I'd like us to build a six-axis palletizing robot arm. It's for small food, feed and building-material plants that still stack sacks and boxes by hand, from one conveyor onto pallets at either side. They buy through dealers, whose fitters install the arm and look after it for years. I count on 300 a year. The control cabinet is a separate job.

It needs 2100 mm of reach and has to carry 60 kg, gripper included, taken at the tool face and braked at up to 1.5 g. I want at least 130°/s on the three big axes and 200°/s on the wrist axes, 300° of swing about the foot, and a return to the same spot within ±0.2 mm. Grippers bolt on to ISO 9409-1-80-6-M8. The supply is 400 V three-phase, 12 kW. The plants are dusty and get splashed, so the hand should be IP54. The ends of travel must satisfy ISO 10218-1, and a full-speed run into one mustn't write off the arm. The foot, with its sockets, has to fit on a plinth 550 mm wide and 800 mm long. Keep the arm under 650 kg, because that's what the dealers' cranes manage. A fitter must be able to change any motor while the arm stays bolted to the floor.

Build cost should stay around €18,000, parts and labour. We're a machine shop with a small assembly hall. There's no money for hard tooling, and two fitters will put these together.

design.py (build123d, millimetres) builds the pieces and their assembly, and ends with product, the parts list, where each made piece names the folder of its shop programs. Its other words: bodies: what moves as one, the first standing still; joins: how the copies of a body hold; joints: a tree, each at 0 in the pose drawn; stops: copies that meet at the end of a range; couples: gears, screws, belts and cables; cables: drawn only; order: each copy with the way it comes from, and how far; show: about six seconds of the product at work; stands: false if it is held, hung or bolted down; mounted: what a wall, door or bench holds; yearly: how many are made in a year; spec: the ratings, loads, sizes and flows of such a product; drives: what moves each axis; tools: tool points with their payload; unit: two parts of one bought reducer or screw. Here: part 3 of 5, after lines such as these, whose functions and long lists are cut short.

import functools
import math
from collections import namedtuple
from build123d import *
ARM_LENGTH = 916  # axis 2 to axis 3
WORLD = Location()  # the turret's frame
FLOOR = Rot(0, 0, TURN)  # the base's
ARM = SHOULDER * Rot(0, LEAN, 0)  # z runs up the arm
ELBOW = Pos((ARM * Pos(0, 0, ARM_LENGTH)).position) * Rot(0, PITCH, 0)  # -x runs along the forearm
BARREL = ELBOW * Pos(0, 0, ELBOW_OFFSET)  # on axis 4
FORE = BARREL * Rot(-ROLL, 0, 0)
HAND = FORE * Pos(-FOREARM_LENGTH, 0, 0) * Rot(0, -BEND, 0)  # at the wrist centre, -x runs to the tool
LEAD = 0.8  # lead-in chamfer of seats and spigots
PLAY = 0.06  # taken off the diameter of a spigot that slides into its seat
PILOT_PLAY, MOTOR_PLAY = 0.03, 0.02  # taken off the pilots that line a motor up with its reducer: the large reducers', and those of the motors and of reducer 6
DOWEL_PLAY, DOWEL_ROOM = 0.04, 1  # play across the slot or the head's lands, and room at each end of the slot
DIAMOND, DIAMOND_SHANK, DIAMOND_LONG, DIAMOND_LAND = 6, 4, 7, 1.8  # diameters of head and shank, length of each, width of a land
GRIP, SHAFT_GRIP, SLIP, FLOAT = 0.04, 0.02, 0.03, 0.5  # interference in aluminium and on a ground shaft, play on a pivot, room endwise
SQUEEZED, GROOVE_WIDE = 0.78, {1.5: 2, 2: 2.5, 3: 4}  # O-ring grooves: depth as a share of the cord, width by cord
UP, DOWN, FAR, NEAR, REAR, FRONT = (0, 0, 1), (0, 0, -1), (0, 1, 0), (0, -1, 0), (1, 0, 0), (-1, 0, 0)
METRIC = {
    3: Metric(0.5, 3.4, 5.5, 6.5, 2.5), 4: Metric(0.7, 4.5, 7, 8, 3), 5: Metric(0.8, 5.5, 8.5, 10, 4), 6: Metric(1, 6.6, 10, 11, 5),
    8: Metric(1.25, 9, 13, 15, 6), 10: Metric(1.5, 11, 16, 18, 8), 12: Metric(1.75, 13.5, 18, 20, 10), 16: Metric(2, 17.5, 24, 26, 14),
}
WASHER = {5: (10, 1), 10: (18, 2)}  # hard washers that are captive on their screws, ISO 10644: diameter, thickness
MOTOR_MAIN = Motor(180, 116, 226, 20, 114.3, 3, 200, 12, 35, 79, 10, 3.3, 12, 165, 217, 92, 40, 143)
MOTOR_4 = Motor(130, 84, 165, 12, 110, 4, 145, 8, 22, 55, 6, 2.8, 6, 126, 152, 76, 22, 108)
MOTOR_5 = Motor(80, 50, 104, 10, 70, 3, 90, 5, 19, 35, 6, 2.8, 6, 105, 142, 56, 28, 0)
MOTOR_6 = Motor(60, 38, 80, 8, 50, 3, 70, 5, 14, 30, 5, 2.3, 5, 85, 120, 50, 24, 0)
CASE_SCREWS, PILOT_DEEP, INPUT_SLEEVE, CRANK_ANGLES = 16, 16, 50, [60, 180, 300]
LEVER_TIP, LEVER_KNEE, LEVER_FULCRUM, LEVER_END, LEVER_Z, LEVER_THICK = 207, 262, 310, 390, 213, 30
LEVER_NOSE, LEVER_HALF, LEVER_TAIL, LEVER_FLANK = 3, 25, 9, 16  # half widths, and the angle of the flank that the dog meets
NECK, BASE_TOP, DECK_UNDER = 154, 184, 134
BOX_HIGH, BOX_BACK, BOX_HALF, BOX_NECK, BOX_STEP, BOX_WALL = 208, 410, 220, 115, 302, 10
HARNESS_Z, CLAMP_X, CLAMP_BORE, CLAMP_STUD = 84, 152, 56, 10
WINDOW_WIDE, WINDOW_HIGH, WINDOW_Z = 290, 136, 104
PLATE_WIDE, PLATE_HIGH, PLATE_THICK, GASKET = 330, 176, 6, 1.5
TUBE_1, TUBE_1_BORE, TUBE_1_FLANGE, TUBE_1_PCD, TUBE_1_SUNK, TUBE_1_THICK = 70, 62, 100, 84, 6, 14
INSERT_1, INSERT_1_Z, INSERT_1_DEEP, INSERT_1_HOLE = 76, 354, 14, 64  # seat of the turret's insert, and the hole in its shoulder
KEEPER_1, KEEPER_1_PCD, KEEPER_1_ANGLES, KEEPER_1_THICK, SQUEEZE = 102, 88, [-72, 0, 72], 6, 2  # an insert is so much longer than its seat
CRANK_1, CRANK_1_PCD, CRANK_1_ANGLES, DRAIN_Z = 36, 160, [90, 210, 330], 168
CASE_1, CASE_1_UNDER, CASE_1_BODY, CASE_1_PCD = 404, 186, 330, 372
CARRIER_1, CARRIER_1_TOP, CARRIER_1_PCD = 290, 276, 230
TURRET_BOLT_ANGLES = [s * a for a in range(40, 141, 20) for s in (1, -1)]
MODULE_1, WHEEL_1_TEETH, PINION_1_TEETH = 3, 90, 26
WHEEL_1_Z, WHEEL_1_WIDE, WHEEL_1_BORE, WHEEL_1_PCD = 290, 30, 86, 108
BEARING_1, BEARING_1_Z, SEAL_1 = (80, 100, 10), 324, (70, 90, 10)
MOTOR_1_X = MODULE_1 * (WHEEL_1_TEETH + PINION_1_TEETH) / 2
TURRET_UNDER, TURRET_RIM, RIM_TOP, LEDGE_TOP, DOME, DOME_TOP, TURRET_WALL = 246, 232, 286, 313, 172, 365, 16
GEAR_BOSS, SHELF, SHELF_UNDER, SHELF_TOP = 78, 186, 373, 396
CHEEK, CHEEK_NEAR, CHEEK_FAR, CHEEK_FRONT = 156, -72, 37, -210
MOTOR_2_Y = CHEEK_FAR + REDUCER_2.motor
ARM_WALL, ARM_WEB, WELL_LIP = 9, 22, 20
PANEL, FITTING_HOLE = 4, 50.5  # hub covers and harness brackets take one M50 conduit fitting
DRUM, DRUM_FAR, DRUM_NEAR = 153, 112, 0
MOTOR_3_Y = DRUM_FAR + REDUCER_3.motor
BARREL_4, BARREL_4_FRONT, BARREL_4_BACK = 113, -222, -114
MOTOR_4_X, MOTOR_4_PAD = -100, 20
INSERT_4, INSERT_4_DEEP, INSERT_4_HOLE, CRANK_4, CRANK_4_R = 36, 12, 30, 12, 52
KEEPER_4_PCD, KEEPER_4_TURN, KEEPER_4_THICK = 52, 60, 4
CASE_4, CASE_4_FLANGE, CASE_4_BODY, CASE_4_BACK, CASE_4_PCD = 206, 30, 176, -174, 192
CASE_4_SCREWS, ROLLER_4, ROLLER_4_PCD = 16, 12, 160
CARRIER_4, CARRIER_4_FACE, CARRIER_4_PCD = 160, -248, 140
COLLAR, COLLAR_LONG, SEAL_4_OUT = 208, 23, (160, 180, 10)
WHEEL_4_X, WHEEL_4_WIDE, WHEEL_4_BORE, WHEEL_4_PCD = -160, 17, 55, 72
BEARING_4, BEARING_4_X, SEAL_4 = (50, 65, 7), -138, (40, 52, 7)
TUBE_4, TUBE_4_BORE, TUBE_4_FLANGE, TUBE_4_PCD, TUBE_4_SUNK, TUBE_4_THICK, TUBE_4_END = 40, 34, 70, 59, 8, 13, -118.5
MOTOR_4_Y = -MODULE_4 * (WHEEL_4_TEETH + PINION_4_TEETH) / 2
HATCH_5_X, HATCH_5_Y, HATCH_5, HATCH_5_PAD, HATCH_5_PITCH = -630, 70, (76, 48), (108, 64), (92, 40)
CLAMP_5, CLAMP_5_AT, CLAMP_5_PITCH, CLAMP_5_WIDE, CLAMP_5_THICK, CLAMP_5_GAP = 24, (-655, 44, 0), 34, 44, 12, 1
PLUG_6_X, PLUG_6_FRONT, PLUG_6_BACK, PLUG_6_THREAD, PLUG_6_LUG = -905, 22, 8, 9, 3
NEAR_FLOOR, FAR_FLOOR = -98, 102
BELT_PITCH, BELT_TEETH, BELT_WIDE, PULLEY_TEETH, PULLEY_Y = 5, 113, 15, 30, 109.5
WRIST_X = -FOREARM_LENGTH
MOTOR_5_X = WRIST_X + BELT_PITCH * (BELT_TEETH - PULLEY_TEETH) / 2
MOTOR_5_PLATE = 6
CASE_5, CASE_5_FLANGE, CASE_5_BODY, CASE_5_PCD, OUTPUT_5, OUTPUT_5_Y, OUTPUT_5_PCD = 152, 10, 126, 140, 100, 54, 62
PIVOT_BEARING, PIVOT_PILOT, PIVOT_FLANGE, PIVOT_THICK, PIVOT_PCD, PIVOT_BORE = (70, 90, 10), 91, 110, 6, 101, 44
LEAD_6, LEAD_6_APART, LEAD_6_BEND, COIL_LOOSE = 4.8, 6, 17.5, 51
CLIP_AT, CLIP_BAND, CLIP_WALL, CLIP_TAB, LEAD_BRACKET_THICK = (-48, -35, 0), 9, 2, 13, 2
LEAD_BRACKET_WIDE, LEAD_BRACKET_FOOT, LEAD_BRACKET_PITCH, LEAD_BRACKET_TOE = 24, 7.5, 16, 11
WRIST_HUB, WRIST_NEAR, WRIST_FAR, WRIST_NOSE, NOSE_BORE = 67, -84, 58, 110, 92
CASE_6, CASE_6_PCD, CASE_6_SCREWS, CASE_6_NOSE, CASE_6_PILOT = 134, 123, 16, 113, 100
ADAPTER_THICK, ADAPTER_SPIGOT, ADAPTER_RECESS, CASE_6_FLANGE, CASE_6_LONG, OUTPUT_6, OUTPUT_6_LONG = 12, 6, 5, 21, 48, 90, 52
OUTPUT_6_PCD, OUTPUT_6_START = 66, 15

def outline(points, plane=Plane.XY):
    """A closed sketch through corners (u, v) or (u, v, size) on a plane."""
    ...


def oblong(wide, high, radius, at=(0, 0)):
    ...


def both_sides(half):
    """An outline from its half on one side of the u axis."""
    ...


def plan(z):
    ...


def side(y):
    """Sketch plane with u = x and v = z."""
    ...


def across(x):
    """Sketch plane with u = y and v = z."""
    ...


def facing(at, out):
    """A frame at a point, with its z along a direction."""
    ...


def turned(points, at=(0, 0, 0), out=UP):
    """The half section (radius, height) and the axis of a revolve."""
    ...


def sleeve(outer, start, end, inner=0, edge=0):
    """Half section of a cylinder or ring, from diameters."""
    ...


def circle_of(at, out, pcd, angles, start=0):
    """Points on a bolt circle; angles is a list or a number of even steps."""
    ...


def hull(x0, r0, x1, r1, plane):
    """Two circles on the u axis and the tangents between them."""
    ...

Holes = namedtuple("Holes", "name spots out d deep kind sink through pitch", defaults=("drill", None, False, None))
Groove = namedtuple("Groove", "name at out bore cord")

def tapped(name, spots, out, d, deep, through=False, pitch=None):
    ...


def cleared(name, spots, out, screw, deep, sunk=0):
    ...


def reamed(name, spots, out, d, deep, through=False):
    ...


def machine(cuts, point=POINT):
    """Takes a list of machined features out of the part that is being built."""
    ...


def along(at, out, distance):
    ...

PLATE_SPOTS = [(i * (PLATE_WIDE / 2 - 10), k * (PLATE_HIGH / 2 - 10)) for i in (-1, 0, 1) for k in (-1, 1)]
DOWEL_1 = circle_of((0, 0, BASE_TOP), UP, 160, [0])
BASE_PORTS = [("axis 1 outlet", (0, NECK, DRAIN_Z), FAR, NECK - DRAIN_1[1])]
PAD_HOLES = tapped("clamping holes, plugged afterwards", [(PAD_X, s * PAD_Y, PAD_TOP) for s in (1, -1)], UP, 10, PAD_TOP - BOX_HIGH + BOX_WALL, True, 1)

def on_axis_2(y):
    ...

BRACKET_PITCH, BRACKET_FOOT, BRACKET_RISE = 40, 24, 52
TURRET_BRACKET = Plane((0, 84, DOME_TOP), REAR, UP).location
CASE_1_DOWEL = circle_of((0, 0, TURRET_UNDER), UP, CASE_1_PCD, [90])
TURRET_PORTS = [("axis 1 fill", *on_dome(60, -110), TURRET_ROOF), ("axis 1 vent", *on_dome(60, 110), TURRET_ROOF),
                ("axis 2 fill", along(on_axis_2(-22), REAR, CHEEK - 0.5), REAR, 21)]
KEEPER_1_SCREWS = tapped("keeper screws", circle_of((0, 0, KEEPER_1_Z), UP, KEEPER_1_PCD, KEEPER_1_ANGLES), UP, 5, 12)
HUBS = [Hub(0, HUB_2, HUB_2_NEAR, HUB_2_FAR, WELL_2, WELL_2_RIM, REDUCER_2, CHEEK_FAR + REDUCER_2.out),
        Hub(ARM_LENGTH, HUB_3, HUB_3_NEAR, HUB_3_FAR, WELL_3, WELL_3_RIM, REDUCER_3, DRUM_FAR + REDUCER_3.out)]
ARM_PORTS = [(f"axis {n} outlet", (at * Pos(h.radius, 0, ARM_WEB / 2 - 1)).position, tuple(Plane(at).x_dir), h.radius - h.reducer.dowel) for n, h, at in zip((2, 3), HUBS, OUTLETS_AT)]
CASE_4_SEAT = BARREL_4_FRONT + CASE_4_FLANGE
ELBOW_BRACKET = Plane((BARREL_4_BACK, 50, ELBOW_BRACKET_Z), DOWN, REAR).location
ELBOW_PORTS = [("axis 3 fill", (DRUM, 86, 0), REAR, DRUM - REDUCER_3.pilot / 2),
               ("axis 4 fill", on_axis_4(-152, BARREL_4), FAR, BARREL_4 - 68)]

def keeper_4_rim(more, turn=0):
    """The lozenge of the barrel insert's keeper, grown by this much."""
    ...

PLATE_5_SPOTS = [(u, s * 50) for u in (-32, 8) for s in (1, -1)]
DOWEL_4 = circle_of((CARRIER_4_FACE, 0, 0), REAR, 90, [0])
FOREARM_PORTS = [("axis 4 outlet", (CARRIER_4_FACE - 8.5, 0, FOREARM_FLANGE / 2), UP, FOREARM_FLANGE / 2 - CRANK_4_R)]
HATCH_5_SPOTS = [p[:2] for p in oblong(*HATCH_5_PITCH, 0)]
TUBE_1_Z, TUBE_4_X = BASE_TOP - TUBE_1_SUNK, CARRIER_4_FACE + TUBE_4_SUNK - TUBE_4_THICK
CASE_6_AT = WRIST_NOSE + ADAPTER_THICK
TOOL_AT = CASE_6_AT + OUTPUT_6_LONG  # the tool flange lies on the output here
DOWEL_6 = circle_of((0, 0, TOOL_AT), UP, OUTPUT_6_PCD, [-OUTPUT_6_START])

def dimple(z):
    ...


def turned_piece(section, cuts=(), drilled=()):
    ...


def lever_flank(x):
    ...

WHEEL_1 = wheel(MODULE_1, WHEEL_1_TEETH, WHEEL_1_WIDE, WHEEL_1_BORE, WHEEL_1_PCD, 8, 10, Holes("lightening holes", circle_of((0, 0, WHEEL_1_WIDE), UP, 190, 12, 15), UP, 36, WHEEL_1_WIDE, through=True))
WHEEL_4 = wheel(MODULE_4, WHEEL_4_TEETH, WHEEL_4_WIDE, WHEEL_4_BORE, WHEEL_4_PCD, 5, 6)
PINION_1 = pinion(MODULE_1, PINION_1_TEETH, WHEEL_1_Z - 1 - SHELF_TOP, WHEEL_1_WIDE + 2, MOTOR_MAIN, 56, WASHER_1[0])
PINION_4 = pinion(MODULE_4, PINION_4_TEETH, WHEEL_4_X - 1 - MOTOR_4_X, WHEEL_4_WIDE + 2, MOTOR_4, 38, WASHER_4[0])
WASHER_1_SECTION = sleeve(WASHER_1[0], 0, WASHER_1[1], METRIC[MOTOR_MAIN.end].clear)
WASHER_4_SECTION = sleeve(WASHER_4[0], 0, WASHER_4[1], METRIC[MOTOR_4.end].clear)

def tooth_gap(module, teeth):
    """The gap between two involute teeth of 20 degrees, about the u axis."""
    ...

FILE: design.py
def keyway(motor, z):
    return outline(oblong(motor.shaft / 2 + motor.key_deep, motor.key, 0, ((motor.shaft / 2 + motor.key_deep) / 2, 0)), plan(z))


def gear_piece(gear):
    with BuildPart() as piece:
        revolve(*turned(gear.section))
        with BuildSketch(plan(gear.start - 1)):
            with PolarLocations(0, gear.teeth, 180 / gear.teeth):
                add(tooth_gap(gear.module, gear.teeth))
        extrude(amount=gear.end - gear.start + 2, dir=UP, mode=Mode.SUBTRACT)
        if gear.motor:  # keyway to DIN 6885
            extrude(keyway(gear.motor, 0), gear.motor.out + 2, dir=DOWN, mode=Mode.SUBTRACT)
        machine(gear.cuts)
    return piece.part


def make_wheel_1():
    return gear_piece(WHEEL_1)


def make_wheel_4():
    return gear_piece(WHEEL_4)


def make_pinion_1():
    return gear_piece(PINION_1)


def make_pinion_4():
    return gear_piece(PINION_4)


def make_end_washer_1():
    return turned_piece(WASHER_1_SECTION)


def make_end_washer_4():
    return turned_piece(WASHER_4_SECTION)


# outline (corners, or a diameter), thickness, windows (corners), round holes (u, v, d), holes that are drilled afterwards
Flat = namedtuple("Flat", "rim thick windows holes cuts", defaults=((),))
# Bulkhead housings of the 24B and 16B sizes: place, cut-out, screw pitch
Socket = namedtuple("Socket", "u cut pitch")
POWER_SOCKET, SIGNAL_SOCKET = Socket(-80, (35, 112), (32, 130)), Socket(-5, (35, 86), (32, 103))
# The battery board hangs on a lid of its own, and comes out with it through a hatch in the connector plate.
LID_AT, LID_SIZE, LID_PITCH, LID_THICK, HATCH = (85, 0), (116, 96), (104, 84), 4, (92, 72)
BOARD_SIZE, BOARD_PITCH, BOARD_THICK, STANDOFF = (84, 64), (74, 54), 1.6, 10
BOARD_LEAD, EARTH_AT = (0, -20), (-128, -45)
BOARD_SPOTS, LID_SPOTS = ([p[:2] for p in oblong(*pitch, 0)] for pitch in (BOARD_PITCH, LID_PITCH))
CELL_X, CELL_ROWS, CELL_PEGS = -26, (19, 1), [(2.75, 6), (49.25, -6)]  # two AA holders, Keystone 2460, and their fixing holes
SOCKET_SPOTS = [p[:2] for s in (POWER_SOCKET, SIGNAL_SOCKET) for p in oblong(*s.pitch, 0, (s.u, 0))]
PLATE_HOLES = [(u, v, METRIC[5].clear) for u, v in PLATE_SPOTS]
CONNECTOR_PLATE = Flat(oblong(PLATE_WIDE, PLATE_HIGH, 8), PLATE_THICK, [oblong(*s.cut, 3, (s.u, 0)) for s in (POWER_SOCKET, SIGNAL_SOCKET)] + [oblong(*HATCH, 4, LID_AT)], PLATE_HOLES, [
    tapped("socket screws", [(u, v, PLATE_THICK) for u, v in SOCKET_SPOTS], UP, 4, PLATE_THICK, True),
    tapped("lid screws", [(LID_AT[0] + u, LID_AT[1] + v, PLATE_THICK) for u, v in LID_SPOTS], UP, 4, PLATE_THICK, True),
    tapped("earth screw", [(*EARTH_AT, PLATE_THICK)], UP, 5, PLATE_THICK, True)])
PLATE_GASKET = Flat(oblong(PLATE_WIDE, PLATE_HIGH, 8), GASKET, [oblong(WINDOW_WIDE, WINDOW_HIGH, 12)], PLATE_HOLES)
LID_HOLES = [(u, v, METRIC[4].clear) for u, v in LID_SPOTS]
BATTERY_LID = Flat(oblong(*LID_SIZE, 6), LID_THICK, [], LID_HOLES, [tapped("board standoffs", [(u, v, LID_THICK) for u, v in BOARD_SPOTS], UP, 3, LID_THICK, True)])
LID_GASKET = Flat(oblong(*LID_SIZE, 6), GASKET, [oblong(*HATCH, 4)], LID_HOLES)
# The hub covers lie on a bead of liquid gasket, which is not drawn
HUB_COVERS = [Flat(h.well + 2 * WELL_LIP - 2, PANEL, [], [(0, 0, FITTING_HOLE)] + [(p.X, p.Y, METRIC[5].clear) for p in circle_of((0, 0, 0), UP, h.well + WELL_LIP, 6)]) for h in HUBS]
# The plate of motor 5 slides in slots to tighten the belt. It lies with its v along -z, and is symmetric in v.
SLOT = 5
MOTOR_PLATE = Flat(both_sides([(-46, 57, 6), (16, 57, 12), (47, 28, 12)]), MOTOR_5_PLATE,
                   [oblong(METRIC[5].clear + SLOT, METRIC[5].clear, METRIC[5].clear / 2, spot) for spot in PLATE_5_SPOTS], [(0, 0, MOTOR_5.pilot + 0.3)],
                   [tapped("motor screws", circle_of((0, 0, MOTOR_5_PLATE), UP, MOTOR_5.pcd, 4, 45), UP, 5, MOTOR_5_PLATE, True)])
# The lever tapers both ways from its fulcrum, so that most of it yields. Its screw stands there, on the neutral line, and only holds it down.
STOP_LEVER = Flat(both_sides([(LEVER_TIP, LEVER_NOSE, 2), (LEVER_KNEE, lever_flank(LEVER_KNEE).Y, 60), (LEVER_FULCRUM, LEVER_HALF, 40), (LEVER_END, LEVER_TAIL, 7)]), LEVER_THICK, [], [],
                  [cleared("screw", [(LEVER_FULCRUM, 0, LEVER_THICK)], UP, 8, LEVER_THICK, 9)])
# The keepers squeeze the inserts of axes 1 and 4 into their seats, so that these grip the cables and seal.
TURRET_KEEPER = Flat(KEEPER_1, KEEPER_1_THICK, [], [(0, 0, INSERT_1_HOLE - 4)] + [(p.X, p.Y, METRIC[5].clear) for p in KEEPER_1_SCREWS.spots])
BARREL_KEEPER = Flat(keeper_4_rim(0), KEEPER_4_THICK, [], [(0, 0, INSERT_4_HOLE - 2)] + [(s * KEEPER_4_PCD / 2, 0, METRIC[4].clear) for s in (1, -1)])
# The hatch cover lies on a bead of liquid gasket, which is not drawn
CLAMP_5_SPOTS = [(CLAMP_5_AT[0] - HATCH_5_X, s * CLAMP_5_PITCH / 2) for s in (1, -1)]
HATCH_COVER = Flat(oblong(*HATCH_5_PAD, 8), PANEL, [], [(u, v, METRIC[5].clear) for u, v in HATCH_5_SPOTS] + [(u, v, METRIC[4].clear) for u, v in CLAMP_5_SPOTS])


def clamp_half(high, holes):
    """Saddle or cap of the forearm's clamp, from the split. The notches are 2 mm under the insert, and two screws from outside draw the cap onto it."""
    r, half = CLAMP_5 / 2 - 1, CLAMP_5_WIDE / 2
    return Flat(both_sides([(high, half, 3), (0, half, 1), (0, r), (r, r, r)]), CLAMP_5_THICK, [], [],
                [holes("screws", [(0, v, CLAMP_5_THICK / 2) for _, v in CLAMP_5_SPOTS], FRONT, 4, high)])


CLAMP_SADDLE = clamp_half(HATCH_5_Y - CLAMP_5_AT[1] - CLAMP_5_GAP / 2, cleared)
CLAMP_CAP = clamp_half(16, functools.partial(tapped, through=True))
# Bent brackets: thickness, which is also the bend's inner radius, width, foot, height, radius at the top and at the foot's corners, holes in the foot (x, y, d) and in the upright (x, z, d), holes drilled after bending
Angle = namedtuple("Angle", "thick wide toe high top corner foot upright cuts", defaults=((),))
HARNESS_BRACKET = Angle(PANEL, 76, 36, BRACKET_RISE + 38, 36, 5, [(s * BRACKET_PITCH / 2, BRACKET_FOOT, METRIC[6].clear) for s in (1, -1)], [(0, BRACKET_RISE, FITTING_HOLE)])
CLIP_RISE = CLIP_AT[0] + WRIST_NOSE - ADAPTER_SPIGOT
CLIP_SCREW = tapped("clip screw", [(0, LEAD_BRACKET_THICK, CLIP_RISE - CLIP_TAB)], FAR, 3, LEAD_BRACKET_THICK, True)
LEAD_BRACKET_FEET = cleared("screws", [(s * LEAD_BRACKET_PITCH / 2, LEAD_BRACKET_FOOT, 0) for s in (1, -1)], DOWN, 3, LEAD_BRACKET_THICK)
LEAD_BRACKET = Angle(LEAD_BRACKET_THICK, LEAD_BRACKET_WIDE, LEAD_BRACKET_TOE, CLIP_RISE + 6, 10, 3, [], [], [LEAD_BRACKET_FEET, CLIP_SCREW])


def flat_piece(flat):
    with BuildPart() as piece:
        with BuildSketch():
            if isinstance(flat.rim, list):
                add(outline(flat.rim))
            else:
                Circle(flat.rim / 2)
            for window in flat.windows:
                add(outline(window), mode=Mode.SUBTRACT)
            for u, v, d in flat.holes:
                with Locations((u, v)):
                    Circle(d / 2, mode=Mode.SUBTRACT)
        extrude(amount=flat.thick, dir=UP)
        machine(flat.cuts)
    return piece.part


def make_connector_plate():
    return flat_piece(CONNECTOR_PLATE)


def make_plate_gasket():
    return flat_piece(PLATE_GASKET)


def make_battery_lid():
    return flat_piece(BATTERY_LID)


def make_lid_gasket():
    return flat_piece(LID_GASKET)


def make_shoulder_cover():
    return flat_piece(HUB_COVERS[0])


def make_elbow_cover():
    return flat_piece(HUB_COVERS[1])


def make_motor_plate():
    return flat_piece(MOTOR_PLATE)


def make_stop_lever():
    return flat_piece(STOP_LEVER)


def make_turret_keeper():
    return flat_piece(TURRET_KEEPER)


def make_barrel_keeper():
    return flat_piece(BARREL_KEEPER)


def make_hatch_cover():
    return flat_piece(HATCH_COVER)


def make_forearm_clamp():
    return flat_piece(CLAMP_SADDLE)


def make_forearm_clamp_cap():
    return flat_piece(CLAMP_CAP)


def angle_piece(a):
    t = a.thick
    with BuildPart() as bracket:
        extrude(outline([(0, 0, 2 * t), (a.toe, 0), (a.toe, t), (t, t, t), (t, a.high), (0, a.high)], across(0)), a.wide / 2, both=True)
        fillet(bracket.edges().filter_by(Axis.Y).group_by(Axis.Z)[-1], a.top)
        fillet(bracket.edges().filter_by(Axis.Z).group_by(Axis.Y)[-1], a.corner)
        for x, z, d in a.upright:
            with Locations(facing((x, 0, z), NEAR)):
                Hole(d / 2, 2 * t)
        for x, y, d in a.foot:
            with Locations((x, y, t)):
                Hole(d / 2, t)
        machine(a.cuts)
    return bracket.part


def make_harness_bracket():
    return angle_piece(HARNESS_BRACKET)


def make_lead_bracket():
    return angle_piece(LEAD_BRACKET)


def make_battery_board():
    return flat_piece(Flat(oblong(*BOARD_SIZE, 0), BOARD_THICK, [], [(u, v, 3.2) for u, v in BOARD_SPOTS] + [(CELL_X + u, row + v, 2.64) for row in CELL_ROWS for u, v in CELL_PEGS]))


# ================================================================ servo motors: z = 0 is the flange face, the shaft points to -z, the plugs to +y
PLUG_HIGH, RIBS = 47, 20
PLUG_5_APART, PLUG_5_HALF, PLUG_5_HIGH, OUTLET_HALF, OUTLET_HIGH = 20, 14, 10, 14, 10
GAP = 0.3  # between the parts of a bought unit that turn on each other


def motor_section(m, z):
    """The square body with a square notch at each corner for the screws; in the large frames a bead runs along each of its walls."""
    h, f = m.frame / 2, m.flat / 2
    wall = [(h, f, m.frame / 60)] + [(h - 5, f), (h - 7, f + 2.5, 1.5), (h - 11, f + 2.5, 1.5), (h - 13, f)] * (m.frame > 150)
    quarter = wall + [(f, f, m.frame / 15)] + [(v, u, *size) for u, v, *size in wall[::-1]]
    return outline([(u * c - v * s, u * s + v * c, *size) for c, s in ((1, 0), (0, 1), (-1, 0), (0, -1)) for u, v, *size in quarter], plan(z))


def plug_high(m):
    return PLUG_HIGH if m.frame > 150 else 34


def power_plug(m):
    size = m.frame * 0.22
    extrude(outline(oblong(size, size, 3, (0, m.plug)), side(m.frame / 2 - 1)), plug_high(m) / 2, dir=FAR)
    revolve(*turned(sleeve(size * 0.85, m.frame / 2, m.frame / 2 + plug_high(m), 0, -1.5), (0, 0, m.plug), FAR))


def motor_stator(m):
    with BuildPart() as stator:
        extrude(outline(oblong(m.frame, m.frame, 0)), m.flange, dir=UP)
        revolve(*turned(sleeve(m.corners, 0, m.flange)), mode=Mode.INTERSECT)
        extrude(motor_section(m, m.flange), m.stator - m.flange, dir=UP)
        revolve(*turned([(0, -m.rise), ((m.pilot - MOTOR_PLAY) / 2, -m.rise, -0.5), ((m.pilot - MOTOR_PLAY) / 2, 0), (0, 0)]))
        if 0 < m.plug < m.stator:
            power_plug(m)
        r, core = m.shaft / 2 + 3 + GAP, m.frame / 4 + 1
        revolve(*turned([(0, -10), (r, -10), (r, m.flange + 10 - GAP), (core, m.flange + 10 - GAP), (core, m.stator - 12 + GAP), (r, m.stator - 12 + GAP), (r, m.stator), (0, m.stator)]), mode=Mode.SUBTRACT)
        machine([cleared("screws", circle_of((0, 0, m.flange), UP, m.pcd, 4, 45), UP, m.screw, m.flange)])
    return stator.part


def motor_brake(m):
    with BuildPart() as brake:
        extrude(motor_section(m, m.stator), m.length - m.stator, dir=UP)
        if m.plug > m.stator:
            power_plug(m)
        r, disc = m.shaft / 2 + 3 + GAP, m.frame / 3.4 + 1
        revolve(*turned([(0, m.stator), (r, m.stator), (r, m.stator + 8 - GAP), (disc, m.stator + 8 - GAP), (disc, m.stator + 13 + GAP), (r, m.stator + 13 + GAP), (r, m.length), (0, m.length)]), mode=Mode.SUBTRACT)
    return brake.part


def motor_encoder(m):
    top, h = m.length + m.cap_high, m.frame / 2
    with BuildPart() as cap:
        revolve(*turned([(0, m.length), (m.cap / 2, m.length), (m.cap / 2, top, 2), (0, top)]))
        if m.frame > 150:
            rib = Solid.extrude(outline([(m.cap / 2 - 3, m.length), (h - 3, m.length), (h - 3, m.length + 5), (m.cap / 2 - 3, top - 12)], side(-1.5)), Vector(0, 3, 0))
            add([rib.rotate(Axis.Z, 360 * k / RIBS) for k in range(RIBS) if abs(k - RIBS / 4) > 1])
        if m.plug:
            extrude(outline(oblong(m.cap * 0.56, h - 12, 2, (0, h / 2 - 6)), plan(m.length)), m.cap_high - 1, dir=UP)
            revolve(*turned(sleeve(m.cap_high * 0.8, h - 14, h + (2 if m.frame > 150 else 20), 0, -1), (0, 0, m.length + m.cap_high / 2 + 1), FAR))
        elif m is MOTOR_5:  # two sockets on the end, with their angled plugs, one keyed for power and one for the encoder
            for s in (1, -1):
                revolve(*turned(sleeve(15, top - 1, top + 4), (s * PLUG_5_APART / 2, 0, 0)))
                extrude(outline(oblong(17, 2 * PLUG_5_HALF, 3, (s * PLUG_5_APART / 2, 0)), plan(top + 3)), 2 * (PLUG_5_HIGH - 3), dir=UP)
        else:  # the outlet of the two leads, which end in keyed plugs
            extrude(outline(oblong(2 * OUTLET_HALF, h + OUTLET_HIGH, 2, (0, (h + OUTLET_HIGH) / 2)), plan(m.length)), m.cap_high - 1, dir=UP)
        revolve(*turned(sleeve(m.cap - 14, m.length, top - 5)), mode=Mode.SUBTRACT)
    return cap.part


def shaft_key(m, start, end):
    """The key to DIN 6885, as it is supplied in the shaft."""
    extrude(outline(oblong(m.key, end - start, m.key / 2, (0, (start + end) / 2)), across(m.shaft / 2 - 3)), m.key_deep + 2.7, dir=REAR)


def motor_rotor(m):
    """Shaft with its key, magnets, brake disc and code disc."""
    r, j, core, disc, code = m.shaft / 2, m.shaft / 2 + 3, m.frame / 4, m.frame / 3.4, m.cap / 2 - 10
    with BuildPart() as rotor:
        revolve(*turned([(0, -m.out), (r, -m.out, -0.5), (r, -m.rise - 2), (j, -m.rise - 2), (j, m.flange + 10), (core, m.flange + 10), (core, m.stator - 12), (j, m.stator - 12),
                         (j, m.stator + 8), (disc, m.stator + 8), (disc, m.stator + 13), (j, m.stator + 13), (j, m.length + 6), (code, m.length + 6), (code, m.length + 8), (0, m.length + 8)]))
        shaft_key(m, 3 - m.out, -m.rise - 6)
        machine(motor_end(m))
    return rotor.part


def motor_end(m):
    return [tapped("end thread", [(0, 0, -m.out)], DOWN, m.end, 2.5 * m.end)]


# ================================================================ reducers; their teeth and inner bearings are not drawn
def o_groove(radius, z, cord):
    """Corners of an O-ring's groove in a rim, going up."""
    floor, half = radius - SQUEEZED * cord, GROOVE_WIDE[cord] / 2
    return [(radius, z - half), (floor, z - half), (floor, z + half), (radius, z + half)]


def cycloid_case_cuts(r):
    return [cleared("screws", circle_of((0, 0, r.flange_high), UP, r.pcd, CASE_SCREWS, 180 / CASE_SCREWS), UP, 10, r.flange_high, 11)]


def cycloid_case(r):
    bore, mouth, pilot = r.carrier / 2 - 12 + GAP, r.carrier / 2 + GAP, (r.pilot - PILOT_PLAY) / 2
    return turned_piece([(bore + 8, -r.deep), (r.body / 2, -r.deep, -1), (r.body / 2, -PILOT_DEEP), (pilot, -PILOT_DEEP, -LEAD), *o_groove(pilot, -8, 3), (pilot, 0),
                         (r.flange / 2, 0), (r.flange / 2, r.flange_high, -1), (mouth, r.flange_high), (mouth, 12 - GAP), (bore, 12 - GAP), (bore, 14 + GAP - r.deep), (bore + 8, 14 + GAP - r.deep)], cycloid_case_cuts(r))


def cycloid_carrier_cuts(r):
    return [tapped("arm screws", circle_of((0, 0, r.out), UP, r.out_pcd, r.out_n, 180 / r.out_n), UP, 12, 25), reamed("dowel", [(r.dowel, 0, r.out)], UP, 12, 12),
            Groove("O-ring", (0, 0, r.out), UP, r.ring, 3), Holes("crank bores", circle_of((0, 0, r.out), UP, 2 * r.dowel, CRANK_ANGLES), UP, r.crank, r.out + r.deep, through=True)]


def cycloid_carrier(r):
    waist, pilot = r.carrier / 2 - 12, (r.carrier - PILOT_PLAY) / 2
    return turned_piece([(INPUT_SLEEVE / 2 + 1, -r.deep), (waist + 8, -r.deep), (waist + 8, 14 - r.deep), (waist, 14 - r.deep), (waist, 12), (pilot, 12), (pilot, r.out, -LEAD),
                         (17 + GAP, r.out), (17 + GAP, r.motor + 88), (INPUT_SLEEVE / 2 + 1, r.motor + 88)], cycloid_carrier_cuts(r))


def cycloid_input(r):
    m = MOTOR_MAIN
    start, floor = r.motor + m.rise + 3, r.motor + m.out
    with BuildPart() as gear:
        revolve(*turned([(m.shaft / 2, start, -LEAD), (INPUT_SLEEVE / 2, start, -1), (INPUT_SLEEVE / 2, floor + 7, -1), (17, floor + 7), (17, r.gear_end, -1),
                         (METRIC[m.end].clear / 2, r.gear_end), (METRIC[m.end].clear / 2, floor), (m.shaft / 2, floor)]))
        extrude(keyway(m, start), floor - start - 1, dir=UP, mode=Mode.SUBTRACT)
    return gear.part


CASE_1_GROOVE = TURRET_UNDER + 12
CASE_1_CUTS = [tapped("turret screws", circle_of((0, 0, TURRET_UNDER), UP, CASE_1_PCD, TURRET_BOLT_ANGLES), UP, 12, 30), reamed("dowel", CASE_1_DOWEL, UP, 10, 12)]
CARRIER_1_BOLTS = cleared("base screws", circle_of((0, 0, CARRIER_1_TOP), UP, CARRIER_1_PCD, 12, 15), UP, 16, CARRIER_1_TOP - BASE_TOP, 18)
SUN_1_CUTS = [tapped("wheel screws", circle_of((0, 0, WHEEL_1_Z), UP, WHEEL_1_PCD, 6), UP, 8, 12, True)]


def make_reducer_1_case():
    r, pilot, top = CARRIER_1 / 2 + GAP, (CASE_1_BODY - PILOT_PLAY) / 2, CARRIER_1_TOP - 2
    return turned_piece([(r, CASE_1_UNDER), (CASE_1 / 2, CASE_1_UNDER, -1.5), (CASE_1 / 2, TURRET_UNDER), (pilot, TURRET_UNDER), *o_groove(pilot, CASE_1_GROOVE, 3),
                         (pilot, top, -1.5), (r, top), (r, top - 16 - GAP), (r - 10, top - 16 - GAP), (r - 10, CASE_1_UNDER + 18 + GAP), (r, CASE_1_UNDER + 18 + GAP)], CASE_1_CUTS)


def make_reducer_1_carrier():
    r, top = CARRIER_1 / 2, CARRIER_1_TOP
    return turned_piece([(TUBE_1_FLANGE / 2, BASE_TOP, -1), (r, BASE_TOP), (r, CASE_1_UNDER + 18), (r - 10, CASE_1_UNDER + 18), (r - 10, top - 18), (r, top - 18), (r, top, -1),
                         (46 + GAP, top), (46 + GAP, 215 - GAP), (TUBE_1 / 2 + 2, 215 - GAP), (TUBE_1 / 2 + 2, BASE_TOP + 18), (TUBE_1_FLANGE / 2, BASE_TOP + 18)],
                        [CARRIER_1_BOLTS, reamed("dowel", DOWEL_1, DOWN, 12, 16), Holes("crank bores", circle_of((0, 0, top), UP, CRANK_1_PCD, CRANK_1_ANGLES), UP, CRANK_1, top - BASE_TOP, through=True)])


def make_reducer_1_sun():
    r, seat, top = TUBE_1 / 2 + 1, (BEARING_1[0] + SHAFT_GRIP) / 2, BEARING_1_Z + BEARING_1[2]
    return turned_piece([(r, 215), (46, 215), (46, WHEEL_1_Z - 12), (65, WHEEL_1_Z - 12), (65, WHEEL_1_Z), (WHEEL_1_BORE / 2, WHEEL_1_Z), (WHEEL_1_BORE / 2, BEARING_1_Z, -0.5),
                         (seat, BEARING_1_Z), (seat, top, -LEAD), (r, top)], SUN_1_CUTS)


# Reducer 4 is drawn about z = the forearm's x. Its flange is the outer ring of a crossed roller bearing: rollers of 12 on a circle of 160, C 69 kN, C0 107 kN, so 8500 N m static.
# Forearm, wrist and payload tilt it with 2050 N m in a stop at 1.5 g (rated 2450) and 3130 N m at the peak of axis 3 (4900 for a moment); a collar screw then carries 4 kN of its 10 kN preload.
ROLLER_4_X, ROLLER_4_HALF, RACE_4_END = BARREL_4_FRONT + CASE_4_FLANGE / 2, ROLLER_4 / math.sqrt(2), CASE_4_SEAT - 2
CASE_4_GROOVE, COLLAR_GROOVE, COLLAR_SPIGOT = CASE_4_SEAT + 10, BARREL_4_FRONT - 2.4, 4.5
CARRIER_4_CUTS = [tapped("forearm screws", circle_of((0, 0, CARRIER_4_FACE), DOWN, CARRIER_4_PCD, 8, 22.5), DOWN, 10, 20),
                  tapped("tube screws", circle_of((0, 0, CARRIER_4_FACE + TUBE_4_SUNK), DOWN, TUBE_4_PCD, 4, 45), DOWN, 4, 9),
                  reamed("dowel", [(DOWEL_4[0].Y, 0, CARRIER_4_FACE)], DOWN, 8, 11),
                  Groove("cable tube O-ring", (0, 0, CARRIER_4_FACE + TUBE_4_SUNK), DOWN, 45, 2),
                  Holes("crank bore", [(0, CRANK_4_R, CARRIER_4_FACE)], DOWN, CRANK_4, CASE_4_BACK - CARRIER_4_FACE, through=True),
                  Groove("crank bore O-ring", (0, CRANK_4_R, CARRIER_4_FACE), DOWN, 14, 2)]
SUN_4_CUTS = [tapped("wheel screws", circle_of((0, 0, WHEEL_4_X), UP, WHEEL_4_PCD, 6), UP, 5, 11, True)]


def race(radius, way):
    """The V of a crossed roller race: outward and going down, or inward and going up."""
    return [(radius, ROLLER_4_X + way * ROLLER_4_HALF), (radius + way * ROLLER_4_HALF, ROLLER_4_X), (radius, ROLLER_4_X - way * ROLLER_4_HALF)]


def make_reducer_4_rollers():
    """The rollers are drawn as one ring."""
    return turned_piece([(r, z, -0.8) for way in (1, -1) for r, z in race(ROLLER_4_PCD / 2 + GAP, way)[:2]])


def make_reducer_4_case():
    r, flange, pilot, face = CARRIER_4 / 2 + GAP, CASE_4 / 2 - GAP, (CASE_4_BODY - PILOT_PLAY) / 2, BARREL_4_FRONT
    spigot = (SEAL_4_OUT[1] - PLAY) / 2
    return turned_piece([(r, face - COLLAR_SPIGOT), (spigot, face - COLLAR_SPIGOT, -0.5), *o_groove(spigot, COLLAR_GROOVE, 1.5), (spigot, face),
                         (flange, face), (flange, CASE_4_SEAT, -0.5), (pilot, CASE_4_SEAT),
                         *o_groove(pilot, CASE_4_GROOVE, 2), (pilot, CASE_4_BACK, -1), (r - 4, CASE_4_BACK), (r - 4, CASE_4_BACK - 10 - GAP), (r - 12, CASE_4_BACK - 10 - GAP),
                         (r - 12, RACE_4_END + GAP), (r, RACE_4_END + GAP), *race(r, 1)], [cleared("screws", circle_of((0, 0, face), DOWN, CASE_4_PCD, CASE_4_SCREWS), DOWN, 6, CASE_4_FLANGE)])


def make_reducer_4_carrier():
    r, face, back = CARRIER_4 / 2, CARRIER_4_FACE, CASE_4_BACK
    return turned_piece([(TUBE_4_FLANGE / 2, face, -LEAD), (r, face, -1.5), *race(r, -1), (r, RACE_4_END), (r - 12, RACE_4_END), (r - 12, back - 10), (r - 4, back - 10), (r - 4, back),
                         (28 + GAP, back), (28 + GAP, -222 - GAP), (TUBE_4 / 2 + 1, -222 - GAP), (TUBE_4 / 2 + 1, face + TUBE_4_SUNK), (TUBE_4_FLANGE / 2, face + TUBE_4_SUNK)], CARRIER_4_CUTS)


def make_reducer_4_sun():
    r, seat, end = TUBE_4 / 2 + 1, (BEARING_4[0] + SHAFT_GRIP) / 2, BEARING_4_X + BEARING_4[2]
    return turned_piece([(r, -222), (28, -222), (28, WHEEL_4_X - 11), (43, WHEEL_4_X - 11), (43, WHEEL_4_X), (WHEEL_4_BORE / 2, WHEEL_4_X), (WHEEL_4_BORE / 2, BEARING_4_X, -0.5),
                         (seat, BEARING_4_X), (seat, end, -LEAD), (r, end)], SUN_4_CUTS)


# Reducer 5 is drawn about z = the forearm's y, reducer 6 about z = the way out to the tool.
CASE_5_TOP, SPLINE_5, SPLINE_6 = FAR_FLOOR + CASE_5_FLANGE, 101.6, 81.3
CASE_5_BOLTS = cleared("screws", circle_of((0, 0, CASE_5_TOP), UP, CASE_5_PCD, 12, 15), UP, 6, CASE_5_FLANGE)
OUTPUT_5_CUTS = [tapped("wrist screws", circle_of((0, 0, OUTPUT_5_Y), DOWN, OUTPUT_5_PCD, 8, 22.5), DOWN, 10, 16), reamed("dowel", [(40, 0, OUTPUT_5_Y)], DOWN, 6, 8)]
CASE_6_BOLTS = cleared("screws", circle_of((0, 0, CASE_6_AT + CASE_6_FLANGE), UP, CASE_6_PCD, CASE_6_SCREWS, 180 / CASE_6_SCREWS), UP, 4, CASE_6_FLANGE, 5)
CASE_6_CUTS = [CASE_6_BOLTS, Groove("adapter O-ring", (0, 0, CASE_6_AT), DOWN, 105, 2), dimple(CASE_6_AT + CASE_6_LONG - 4)]
OUTPUT_6_CUTS = [tapped("flange screws", circle_of((0, 0, TOOL_AT), UP, OUTPUT_6_PCD, 6, OUTPUT_6_START), UP, 6, 13), reamed("dowel", DOWEL_6, UP, 6, 8),
                 Groove("O-ring", (0, 0, TOOL_AT), UP, 16, 2)]
MOTOR_6_AT = WRIST_NOSE - ADAPTER_SPIGOT
SHAFT_6_END = MOTOR_6_AT + MOTOR_6.out


def make_reducer_5_case():
    r, pilot, start, teeth = OUTPUT_5 / 2 + GAP, (CASE_5_BODY - PILOT_PLAY) / 2, WRIST_FAR + 2, SPLINE_5 / 2 + GAP
    return turned_piece([(r, start), (pilot, start, -LEAD), (pilot, FAR_FLOOR), (CASE_5 / 2, FAR_FLOOR), (CASE_5 / 2, CASE_5_TOP, -0.5), (44, CASE_5_TOP), (42, PULLEY_Y - 1.5),
                         (12.5 + GAP, PULLEY_Y - 1.5), (12.5 + GAP, FAR_FLOOR + 1), (teeth, FAR_FLOOR + 1), (teeth, 88), (r + 4, 88), (r + 4, 64 - GAP), (r, 64 - GAP)], [CASE_5_BOLTS])


def make_reducer_5_output():
    r, cup = (OUTPUT_5 - PLAY) / 2, SPLINE_5 / 2
    return turned_piece([(0, OUTPUT_5_Y), (r, OUTPUT_5_Y, -LEAD), (r, 64), (r + 4, 64), (r + 4, 74), (cup, 74), (cup, FAR_FLOOR), (cup - 1.2, FAR_FLOOR), (cup - 1.2, 78), (0, 78)], OUTPUT_5_CUTS)


def make_reducer_5_generator():
    cam, r, end = SPLINE_5 / 2 - 1.2 - GAP, MOTOR_5.shaft / 2, PULLEY_Y + 28
    with BuildPart() as generator:
        revolve(*turned([(0, 88), (cam, 88), (cam, FAR_FLOOR), (12.5, FAR_FLOOR), (12.5, PULLEY_Y), (r, PULLEY_Y), (r, end, -0.5), (0, end)]))
        shaft_key(MOTOR_5, PULLEY_Y + 1.5, end - 3)
    return generator.part


def make_reducer_6_case():
    s, r, teeth, pilot, start = CASE_6_AT, OUTPUT_6 / 2 + GAP, SPLINE_6 / 2 + GAP, (CASE_6_PILOT - MOTOR_PLAY) / 2, CASE_6_AT - ADAPTER_RECESS + 0.5
    return turned_piece([(teeth, start), (pilot, start, -0.5), (pilot, s), (CASE_6 / 2, s), (CASE_6 / 2, s + CASE_6_FLANGE, -1), (CASE_6_NOSE / 2, s + CASE_6_FLANGE),
                         (CASE_6_NOSE / 2, s + CASE_6_LONG, -1), (r, s + CASE_6_LONG), (r, s + 42 + GAP), (r + 3, s + 42 + GAP), (r + 3, s + 32 - GAP), (teeth + 2, s + 32 - GAP), (teeth + 2, s + 14), (teeth, s + 14)], CASE_6_CUTS)


def make_reducer_6_output():
    s, r, cup = CASE_6_AT, (OUTPUT_6 - PLAY) / 2, SPLINE_6 / 2
    return turned_piece([(cup - 1, s), (cup, s), (cup, s + 32), (r + 3, s + 32), (r + 3, s + 42), (r, s + 42), (r, TOOL_AT, -0.5), (6, TOOL_AT), (6, s + 34), (cup - 1, s + 34)], OUTPUT_6_CUTS)

def make_reducer_6_generator():
    s, cam, r, hub = CASE_6_AT, SPLINE_6 / 2 - 1 - GAP, MOTOR_6.shaft / 2, CASE_6_AT - 8
    with BuildPart() as generator:
        revolve(*turned([(r, hub, -0.5), (15, hub), (15, s), (cam, s), (cam, s + 13), (15, s + 13), (15, SHAFT_6_END + 5), (METRIC[5].clear / 2, SHAFT_6_END + 5), (METRIC[5].clear / 2, SHAFT_6_END), (r, SHAFT_6_END)]))
        extrude(keyway(MOTOR_6, hub), SHAFT_6_END - hub - 1, dir=UP, mode=Mode.SUBTRACT)
    return generator.part


# ================================================================ belt drive of axis 5, HTD 5M
PULLEY_OD, PULLEY_GROOVE, PULLEY_HUB, PULLEY_HUB_LONG, PULLEY_RIM, PULLEY_FACE, PULLEY_SET = 46.6, 2.16, 38, 8, 1.5, 17, 5
BELT_BACK, BELT_LAND, BELT_TOOTH = 1.17, 0.57, [(0.58, 1.94), (1.07, 1.61), (1.44, 0.97), (1.8, 0)]
SET_SCREWS = [(REAR, MOTOR_5.shaft / 2 + MOTOR_5.key_deep - 0.3), (FAR, MOTOR_5.shaft / 2)]  # one on the key, one on the shaft


def make_pulley(flanged):
    """The reducer's pulley has no outer flange: the belt slides on over its end."""
    r, start = PULLEY_OD / 2, PULLEY_HUB_LONG + PULLEY_RIM
    end = start + PULLEY_FACE
    with BuildPart() as pulley:
        revolve(*turned([(MOTOR_5.shaft / 2, 0), (PULLEY_HUB / 2, 0), (PULLEY_HUB / 2, PULLEY_HUB_LONG), (r + 2.2, PULLEY_HUB_LONG), (r + 2.2, start), (r, start), (r, end),
                         *[(r + 2.2, end), (r + 2.2, end + PULLEY_RIM)] * flanged, (MOTOR_5.shaft / 2, end + PULLEY_RIM * flanged)]))
        with BuildSketch(plan(start)):
            with PolarLocations(r, PULLEY_TEETH):
                add(outline(both_sides([(0.3, 1.63), (-PULLEY_GROOVE, 1.53, 1.45)])))
        extrude(amount=PULLEY_FACE, dir=UP, mode=Mode.SUBTRACT)
        extrude(keyway(MOTOR_5, 0), end + PULLEY_RIM, dir=UP, mode=Mode.SUBTRACT)
        for way, _ in SET_SCREWS:
            revolve(*turned(sleeve(PULLEY_SET, 0, PULLEY_HUB), (0, 0, PULLEY_HUB_LONG / 2), way), mode=Mode.SUBTRACT)
    return pulley.part


def make_pulley_set_screws():
    with BuildPart() as screws:
        for way, tip in SET_SCREWS:
            revolve(*turned(sleeve(PULLEY_SET, tip, tip + 6), (0, 0, PULLEY_HUB_LONG / 2), way))
    return screws.part


def make_belt():
    r, span = PULLEY_TEETH * BELT_PITCH / (2 * math.pi), MOTOR_5_X - WRIST_X

    def on_belt(s, out):
        """The point s along the pitch line from the top of the first pulley, and out outside it."""
        lap, s = divmod(s, span + math.pi * r)
        turn = max(s - span, 0) / r
        u, v = min(s, span) + (r + out) * math.sin(turn), (r + out) * math.cos(turn)
        return (span - u, -v) if lap else (u, v)

    tooth = [(-u, deep) for u, deep in BELT_TOOTH[::-1]] + BELT_TOOTH
    with BuildPart() as belt:
        extrude(hull(0, r + BELT_BACK, span, r + BELT_BACK, Plane.XY), BELT_WIDE / 2, both=True)
        extrude(outline([on_belt((k + 0.5) * BELT_PITCH + u, -BELT_LAND - deep) for k in range(BELT_TEETH) for u, deep in tooth]), BELT_WIDE, both=True, mode=Mode.SUBTRACT)
    return belt.part


# ================================================================ standard parts
def hex_socket(across_flats, z, deep):
    with BuildSketch(plan(z)) as hexagon:
        RegularPolygon(across_flats / 2, 6, major_radius=False)
    extrude(hexagon.sketch, deep, dir=DOWN, mode=Mode.SUBTRACT)


@functools.cache
def make_screw(d, length):
    """ISO 4762, class 12.9."""
    with BuildPart() as screw:
        revolve(*turned([(0, -length), (d / 2, -length, -0.4), (d / 2, 0), (METRIC[d].head / 2, 0), (METRIC[d].head / 2, d, -d / 10), (0, d)]))
        hex_socket(METRIC[d].key, d, 0.55 * d)
    return screw.part


@functools.cache
def make_washer_screw(d, length):
    """The origin is under the captive washer."""
    rim, thick = WASHER[d]
    with BuildPart() as screw:
        add(Pos(0, 0, thick) * make_screw(d, length))
        revolve(*turned(sleeve(rim, 0, thick)))
    return screw.part


@functools.cache
def make_grease_plug():
    with BuildPart() as plug:
        revolve(*turned(sleeve(10, -8.5, -0.5)))
        hex_socket(5, -0.5, 4)
    return plug.part


@functools.cache
def make_dowel(d, length):
    return turned_piece(sleeve(d, 0, length, 0, -min(d / 10, 1.2)))


@functools.cache
def make_diamond_dowel():
    """The shank, p6, lies under the shoulder at z = 0. The head bears on two lands that look along y, and is relieved along x."""
    r, head, land = (DIAMOND_SHANK + SHAFT_GRIP) / 2, (DIAMOND - DOWEL_PLAY) / 2, DIAMOND_LAND / 2
    reach, flank = math.sqrt(head ** 2 - land ** 2), math.tan(math.radians(30))
    with BuildPart() as dowel:
        revolve(*turned([(0, 0), (head, 0), (head, DIAMOND_LONG, -0.6), (0, DIAMOND_LONG)]))
        extrude(outline([(land + reach * flank, 0), (0, reach + land / flank), (-land - reach * flank, 0), (0, -reach - land / flank)]), DIAMOND_LONG, dir=UP, mode=Mode.INTERSECT)
        revolve(*turned([(0, -DIAMOND_LONG), (r, -DIAMOND_LONG, -0.4), (r, 0), (0, 0)]))
    return dowel.part


@functools.cache
def make_o_ring(bore, cord):
    with BuildPart() as ring:
        Torus((bore + cord) / 2, cord / 2)
    return ring.part


@functools.cache
def make_lip_seal(shaft, outer, wide):
    """DIN 3760 type A; the lip looks up, to the grease."""
    r, room = shaft / 2, (outer - shaft) / 2
    case = [(0.93, 0), (1, 0.1), (1, 0.9), (0.93, 1), (0.76, 1), (0.72, 0.95), (0.72, 0.28)]
    lip = [(0.3, 0.28), (0.25, 0.42), (0.4, 0.6), (0.4, 0.8), (0.3, 0.95), (0.23, 0.95), (0, 0.72), (0.2, 0.28), (0.22, 0)]
    return turned_piece([(r + a * room, b * wide) for a, b in case] + [(r + a * wide, b * wide) for a, b in lip])


def bearing_ring(size, outer):
    """One ring of a sealed deep-groove ball bearing; the balls and seals are drawn with the outer ring, and run in the inner ring's groove."""
    bore, rim, wide = size[0] / 2, size[1] / 2, size[2]
    land = (rim - bore) * 0.28
    race = bore + land + 0.05 * outer
    groove = [(race, 0.3 * wide), (race - land / 2, wide / 2, wide / 5), (race, 0.7 * wide)]
    if outer:
        return turned_piece([(rim - land, 0), (rim, 0, -0.3), (rim, wide, -0.3), (rim - land, wide), (rim - land, wide - 0.6), (race, wide - 0.6), *groove[::-1], (race, 0.6), (rim - land, 0.6)])
    return turned_piece([(bore, 0, -0.3), (race, 0), *groove, (race, wide), (bore, wide, -0.3)])


CONDUIT, CONDUIT_BORE, CONDUIT_BEND = 54, 46, 80
FITTING_THREAD, FITTING_BORE, FITTING_FLOOR, FITTING_LONG, NUT_THICK, INSERT_LONG = 10, 44, 14, 36, 5, 12
FITTING_M = {"d": 50, "pitch": 1.5}


def hexagon(across_flats, high):
    with BuildSketch() as flats:
        RegularPolygon(across_flats / 2, 6, major_radius=False)
    extrude(flats.sketch, high)


def conduit_fitting(play):
    """z = 0 is the panel's outer face. In a swivel fitting the conduit turns."""
    thread, bore, socket = FITTING_M["d"] / 2, FITTING_BORE / 2, (CONDUIT + play) / 2
    with BuildPart() as fitting:
        hexagon(60, 7)
        revolve(*turned([(0, -FITTING_THREAD), (thread, -FITTING_THREAD, -0.5), (thread, 0), (29, 0), (29, 9), (31.5, 11), (31.5, FITTING_LONG, -1.5), (0, FITTING_LONG)]))
        revolve(*turned([(0, -FITTING_THREAD), (bore + 1, -FITTING_THREAD), (bore, -2), (bore, FITTING_FLOOR), (socket, FITTING_FLOOR), (socket, FITTING_LONG - 1), (socket + 1, FITTING_LONG), (0, FITTING_LONG)]),
                mode=Mode.SUBTRACT)
    return fitting.part


def make_lock_nut():
    with BuildPart() as nut:
        hexagon(60, NUT_THICK)
        revolve(*turned(sleeve(FITTING_M["d"], 0, NUT_THICK)), mode=Mode.SUBTRACT)
    return nut.part


def conduit(bracket, hub):
    """A hose bent into a U, from the floor of a bracket's fitting to just over that of a hub's. Both points lie in the frame of the link that carries the bracket."""
    top = hub.Y + FITTING_LONG - FITTING_FLOOR + 2 + CONDUIT_BEND
    with BuildPart() as hose:
        with BuildLine() as path:
            FilletPolyline(bracket, (bracket.X, top, bracket.Z), (hub.X, top, hub.Z), along(hub, FAR, 0.5), radius=CONDUIT_BEND)
        with BuildSketch(Plane(bracket, z_dir=FAR)):
            Circle(CONDUIT / 2)
            Circle(CONDUIT_BORE / 2, mode=Mode.SUBTRACT)
        sweep(path=path.wire())
    return hose.part


def cable_insert(outer, long, cables):
    """A split rubber plug that grips and seals each cable (d, a, b) in a hole of its own."""
    return turned_piece(sleeve(outer + GRIP, 0, long, 0, -1), [Holes("cable", [(a, b, long)], UP, d, long, through=True) for d, a, b in cables])


def wrist_socket(c):
    """The threaded socket on one of motor 6's leads, with its foot."""
    r, end = c.body / 2, PLUG_6_BACK + PLUG_6_THREAD
    with BuildPart() as socket:
        extrude(hull(-c.pitch / 2, 4.5, c.pitch / 2, 4.5, Plane.XY.rotated((0, 0, 90))), PLUG_6_LUG, dir=UP)
        revolve(*turned([(0, -PLUG_6_FRONT), (r, -PLUG_6_FRONT, -3), (r, PLUG_6_BACK), (c.thread / 2, PLUG_6_BACK), (c.thread / 2, end, -0.5), (0, end)], (0, 0, r + 1), REAR))
        machine([cleared("screws", [(0, s * c.pitch / 2, PLUG_6_LUG) for s in (1, -1)], UP, 4, PLUG_6_LUG)])
    return socket.part


def wrist_plug(c):
    """The harness's plug has no foot, so it passes cable tube 4; z = 0 is the face of its nut."""
    r, floor, nut = c.body / 2, PLUG_6_THREAD + 1, PLUG_6_THREAD + 5
    return turned_piece([(c.thread / 2, 0), (r, 0, -0.5), (r, nut), (r - 1.5, nut), (r - 1.5, c.long, -2), (0, c.long), (0, floor), (c.thread / 2, floor)])


CLIP_TAB_THICK = 1.6


def make_lead_clip():
    """A rubber-lined band round two leads, in its bracket's frame."""
    back, middle = LEAD_BRACKET_THICK, (LEAD_BRACKET_THICK + CLIP_WALL + LEAD_6 / 2, CLIP_RISE)
    with BuildPart() as clip:
        extrude(outline(oblong(CLIP_TAB_THICK, CLIP_TAB + 4, 0, (back + CLIP_TAB_THICK / 2, CLIP_RISE - CLIP_TAB / 2 - 2)), across(0)), CLIP_BAND / 2, both=True)
        for wide, mode in ((LEAD_6 + 2 * CLIP_WALL, Mode.ADD), (LEAD_6, Mode.SUBTRACT)):
            extrude(outline(oblong(wide, wide + LEAD_6_APART, wide / 2, middle), across(0)), CLIP_BAND / 2, both=True, mode=mode)
        machine([cleared("screw", [along(CLIP_SCREW.spots[0], FAR, CLIP_TAB_THICK)], FAR, 3, CLIP_TAB_THICK)])
    return clip.part


SOCKET_FLANGE, SOCKET_BEHIND = 5, 16


def bulkhead_socket(s):
    """Housing with its keyed pin insert and four locking pegs."""
    with BuildPart() as socket:
        extrude(outline(oblong(s.pitch[0] + 10, s.pitch[1] + 10, 4)), SOCKET_FLANGE, dir=UP)
        extrude(outline(oblong(43, s.cut[1] + 7, 5)), 29, dir=UP)
        extrude(outline(oblong(s.cut[0] - 1, s.cut[1] - 1, 3)), SOCKET_BEHIND, dir=DOWN)
        extrude(outline([(-17, -s.cut[1] / 2), (17, -s.cut[1] / 2, -6), (17, s.cut[1] / 2), (-17, s.cut[1] / 2)], plan(29)), 14, dir=DOWN, mode=Mode.SUBTRACT)
        for k in (1, -1):
            revolve(*turned(sleeve(7, -28, 28), (0, k * s.cut[1] / 3, 10), REAR))
        machine([cleared("screws", [(u, v, SOCKET_FLANGE) for u, v, _ in oblong(*s.pitch, 0)], UP, 4, SOCKET_FLANGE)])
    return socket.part


CLAMP_WIDE = 20
CLAMP_TOP = DECK_UNDER - HARNESS_Z


def make_harness_clamp():
    """A ring on an M6 stud; the origin is the middle of the ring, the stud points up."""
    r, top = CLAMP_BORE / 2, CLAMP_TOP
    with BuildPart() as clamp:
        revolve(*turned(sleeve(CLAMP_BORE + 7, -CLAMP_WIDE / 2, CLAMP_WIDE / 2, CLAMP_BORE, 1), out=REAR))
        revolve(*turned([(0, r + 1), (6, r + 1), (6, top), (3, top), (3, top + CLAMP_STUD), (0, top + CLAMP_STUD)]))
    return clamp.part


LUG_THICK, LUG_LONG, LUG_WIRE = 2, 26, 3.2


@functools.cache
def make_earth_lug():
    """A ring lug for an M5 screw, on its toothed washer; the barrel points to +x."""
    with BuildPart() as lug:
        extrude(hull(0, 5, 14, 2.5, Plane.XY), LUG_THICK, dir=UP)
        revolve(*turned(sleeve(6, 12, LUG_LONG), (0, 0, LUG_WIRE), REAR))
        machine([cleared("screw", [(0, 0, LUG_THICK)], UP, 5, LUG_THICK)])
    return lug.part


STANDOFF_STUD = 4


@functools.cache
def make_standoff():
    with BuildPart() as standoff:
        hexagon(5.5, STANDOFF)
        revolve(*turned(sleeve(3, -STANDOFF_STUD, 0)))
        revolve(*turned(sleeve(3, STANDOFF - 7, STANDOFF)), mode=Mode.SUBTRACT)
    return standoff.part


# ================================================================ where everything stands
MOTOR_1_AT = Pos(MOTOR_1_X, 0, SHELF_TOP) * Rot(0, 0, 180)
ROTOR_1_AT = Pos(MOTOR_1_X, 0, SHELF_TOP) * Rot(0, 0, 180 / PINION_1_TEETH)
MOTOR_2_AT = facing(on_axis_2(MOTOR_2_Y), NEAR)
MOTOR_3_AT = ELBOW * facing((0, MOTOR_3_Y, 0), NEAR)
ROTOR_4_AT = BARREL * facing((MOTOR_4_X, MOTOR_4_Y, 0), REAR)
MOTOR_4_AT = ROTOR_4_AT * Rot(0, 0, 90)
MOTOR_5_AT = FORE * facing((MOTOR_5_X, FAR_FLOOR, 0), NEAR) * Rot(0, 0, -90)
DRIVE_5_AT = FORE * facing((MOTOR_5_X, 0, 0), FAR) * Rot(0, 0, 180 / PULLEY_TEETH)
ROTOR_5_AT = DRIVE_5_AT * facing((0, 0, FAR_FLOOR), DOWN)
AXIS_6 = HAND * facing((0, 0, 0), FRONT)
ROTOR_6_AT = AXIS_6 * facing((0, 0, MOTOR_6_AT), DOWN)
MOTOR_6_PLACE = ROTOR_6_AT
CASE_2_AT, CARRIER_2_AT = facing(on_axis_2(CHEEK_FAR), FAR), ARM * facing((0, CHEEK_FAR, 0), FAR)
CASE_3_AT, CARRIER_3_AT = ELBOW * facing((0, DRUM_FAR, 0), FAR), ARM * facing((0, DRUM_FAR, ARM_LENGTH), FAR)
AXIS_4, OUTPUT_4_AT, AXIS_5 = BARREL * facing((0, 0, 0), REAR), FORE * facing((0, 0, 0), REAR), FORE * facing((WRIST_X, 0, 0), FAR)
OUTPUT_5_AT = HAND * facing((0, 0, 0), FAR)
PLATE_AT = FLOOR * facing((BOX_BACK + GASKET, 0, WINDOW_Z), REAR)
LID_PLACE = PLATE_AT * Pos(*LID_AT, PLATE_THICK + GASKET)
BOARD_PLACE = LID_PLACE * facing((0, 0, -STANDOFF), DOWN)
MOTOR_PLATE_AT = FORE * facing((MOTOR_5_X, FAR_FLOOR, 0), FAR)
HUB_COVER_AT = [ARM * facing((0, h.rim, h.z), FAR) for h in HUBS]
BRACKETS_AT = [TURRET_BRACKET, ELBOW * ELBOW_BRACKET]
COLLAR_AT, TUBE_1_AT, TUBE_4_AT = AXIS_4 * Pos(0, 0, BARREL_4_FRONT - COLLAR_LONG), FLOOR * Pos(0, 0, TUBE_1_Z), OUTPUT_4_AT * Pos(0, 0, TUBE_4_X)
WHEEL_1_AT, WHEEL_4_AT = Pos(0, 0, WHEEL_1_Z), AXIS_4 * Pos(0, 0, WHEEL_4_X)
PIVOT_AT, ADAPTER_AT, TOOL_PLACE = AXIS_5 * Pos(0, 0, NEAR_FLOOR - PIVOT_THICK), AXIS_6 * Pos(0, 0, WRIST_NOSE), AXIS_6 * Pos(0, 0, TOOL_AT)
WASHER_1_AT, WASHER_4_AT = ROTOR_1_AT * facing((0, 0, -MOTOR_MAIN.out - 1), DOWN), ROTOR_4_AT * facing((0, 0, -MOTOR_4.out - 1), DOWN)
PORTS = {"base": (FLOOR, BASE_PORTS + [("pad", at, UP, 0) for at in PAD_HOLES.spots]), "turret": (WORLD, TURRET_PORTS), "upper arm": (ARM, ARM_PORTS), "elbow": (ELBOW, ELBOW_PORTS), "forearm": (FORE, FOREARM_PORTS)}
PLUGS_AT = [(body, frame * facing(at, out)) for body, (frame, ports) in PORTS.items() for _, at, out, _ in ports]
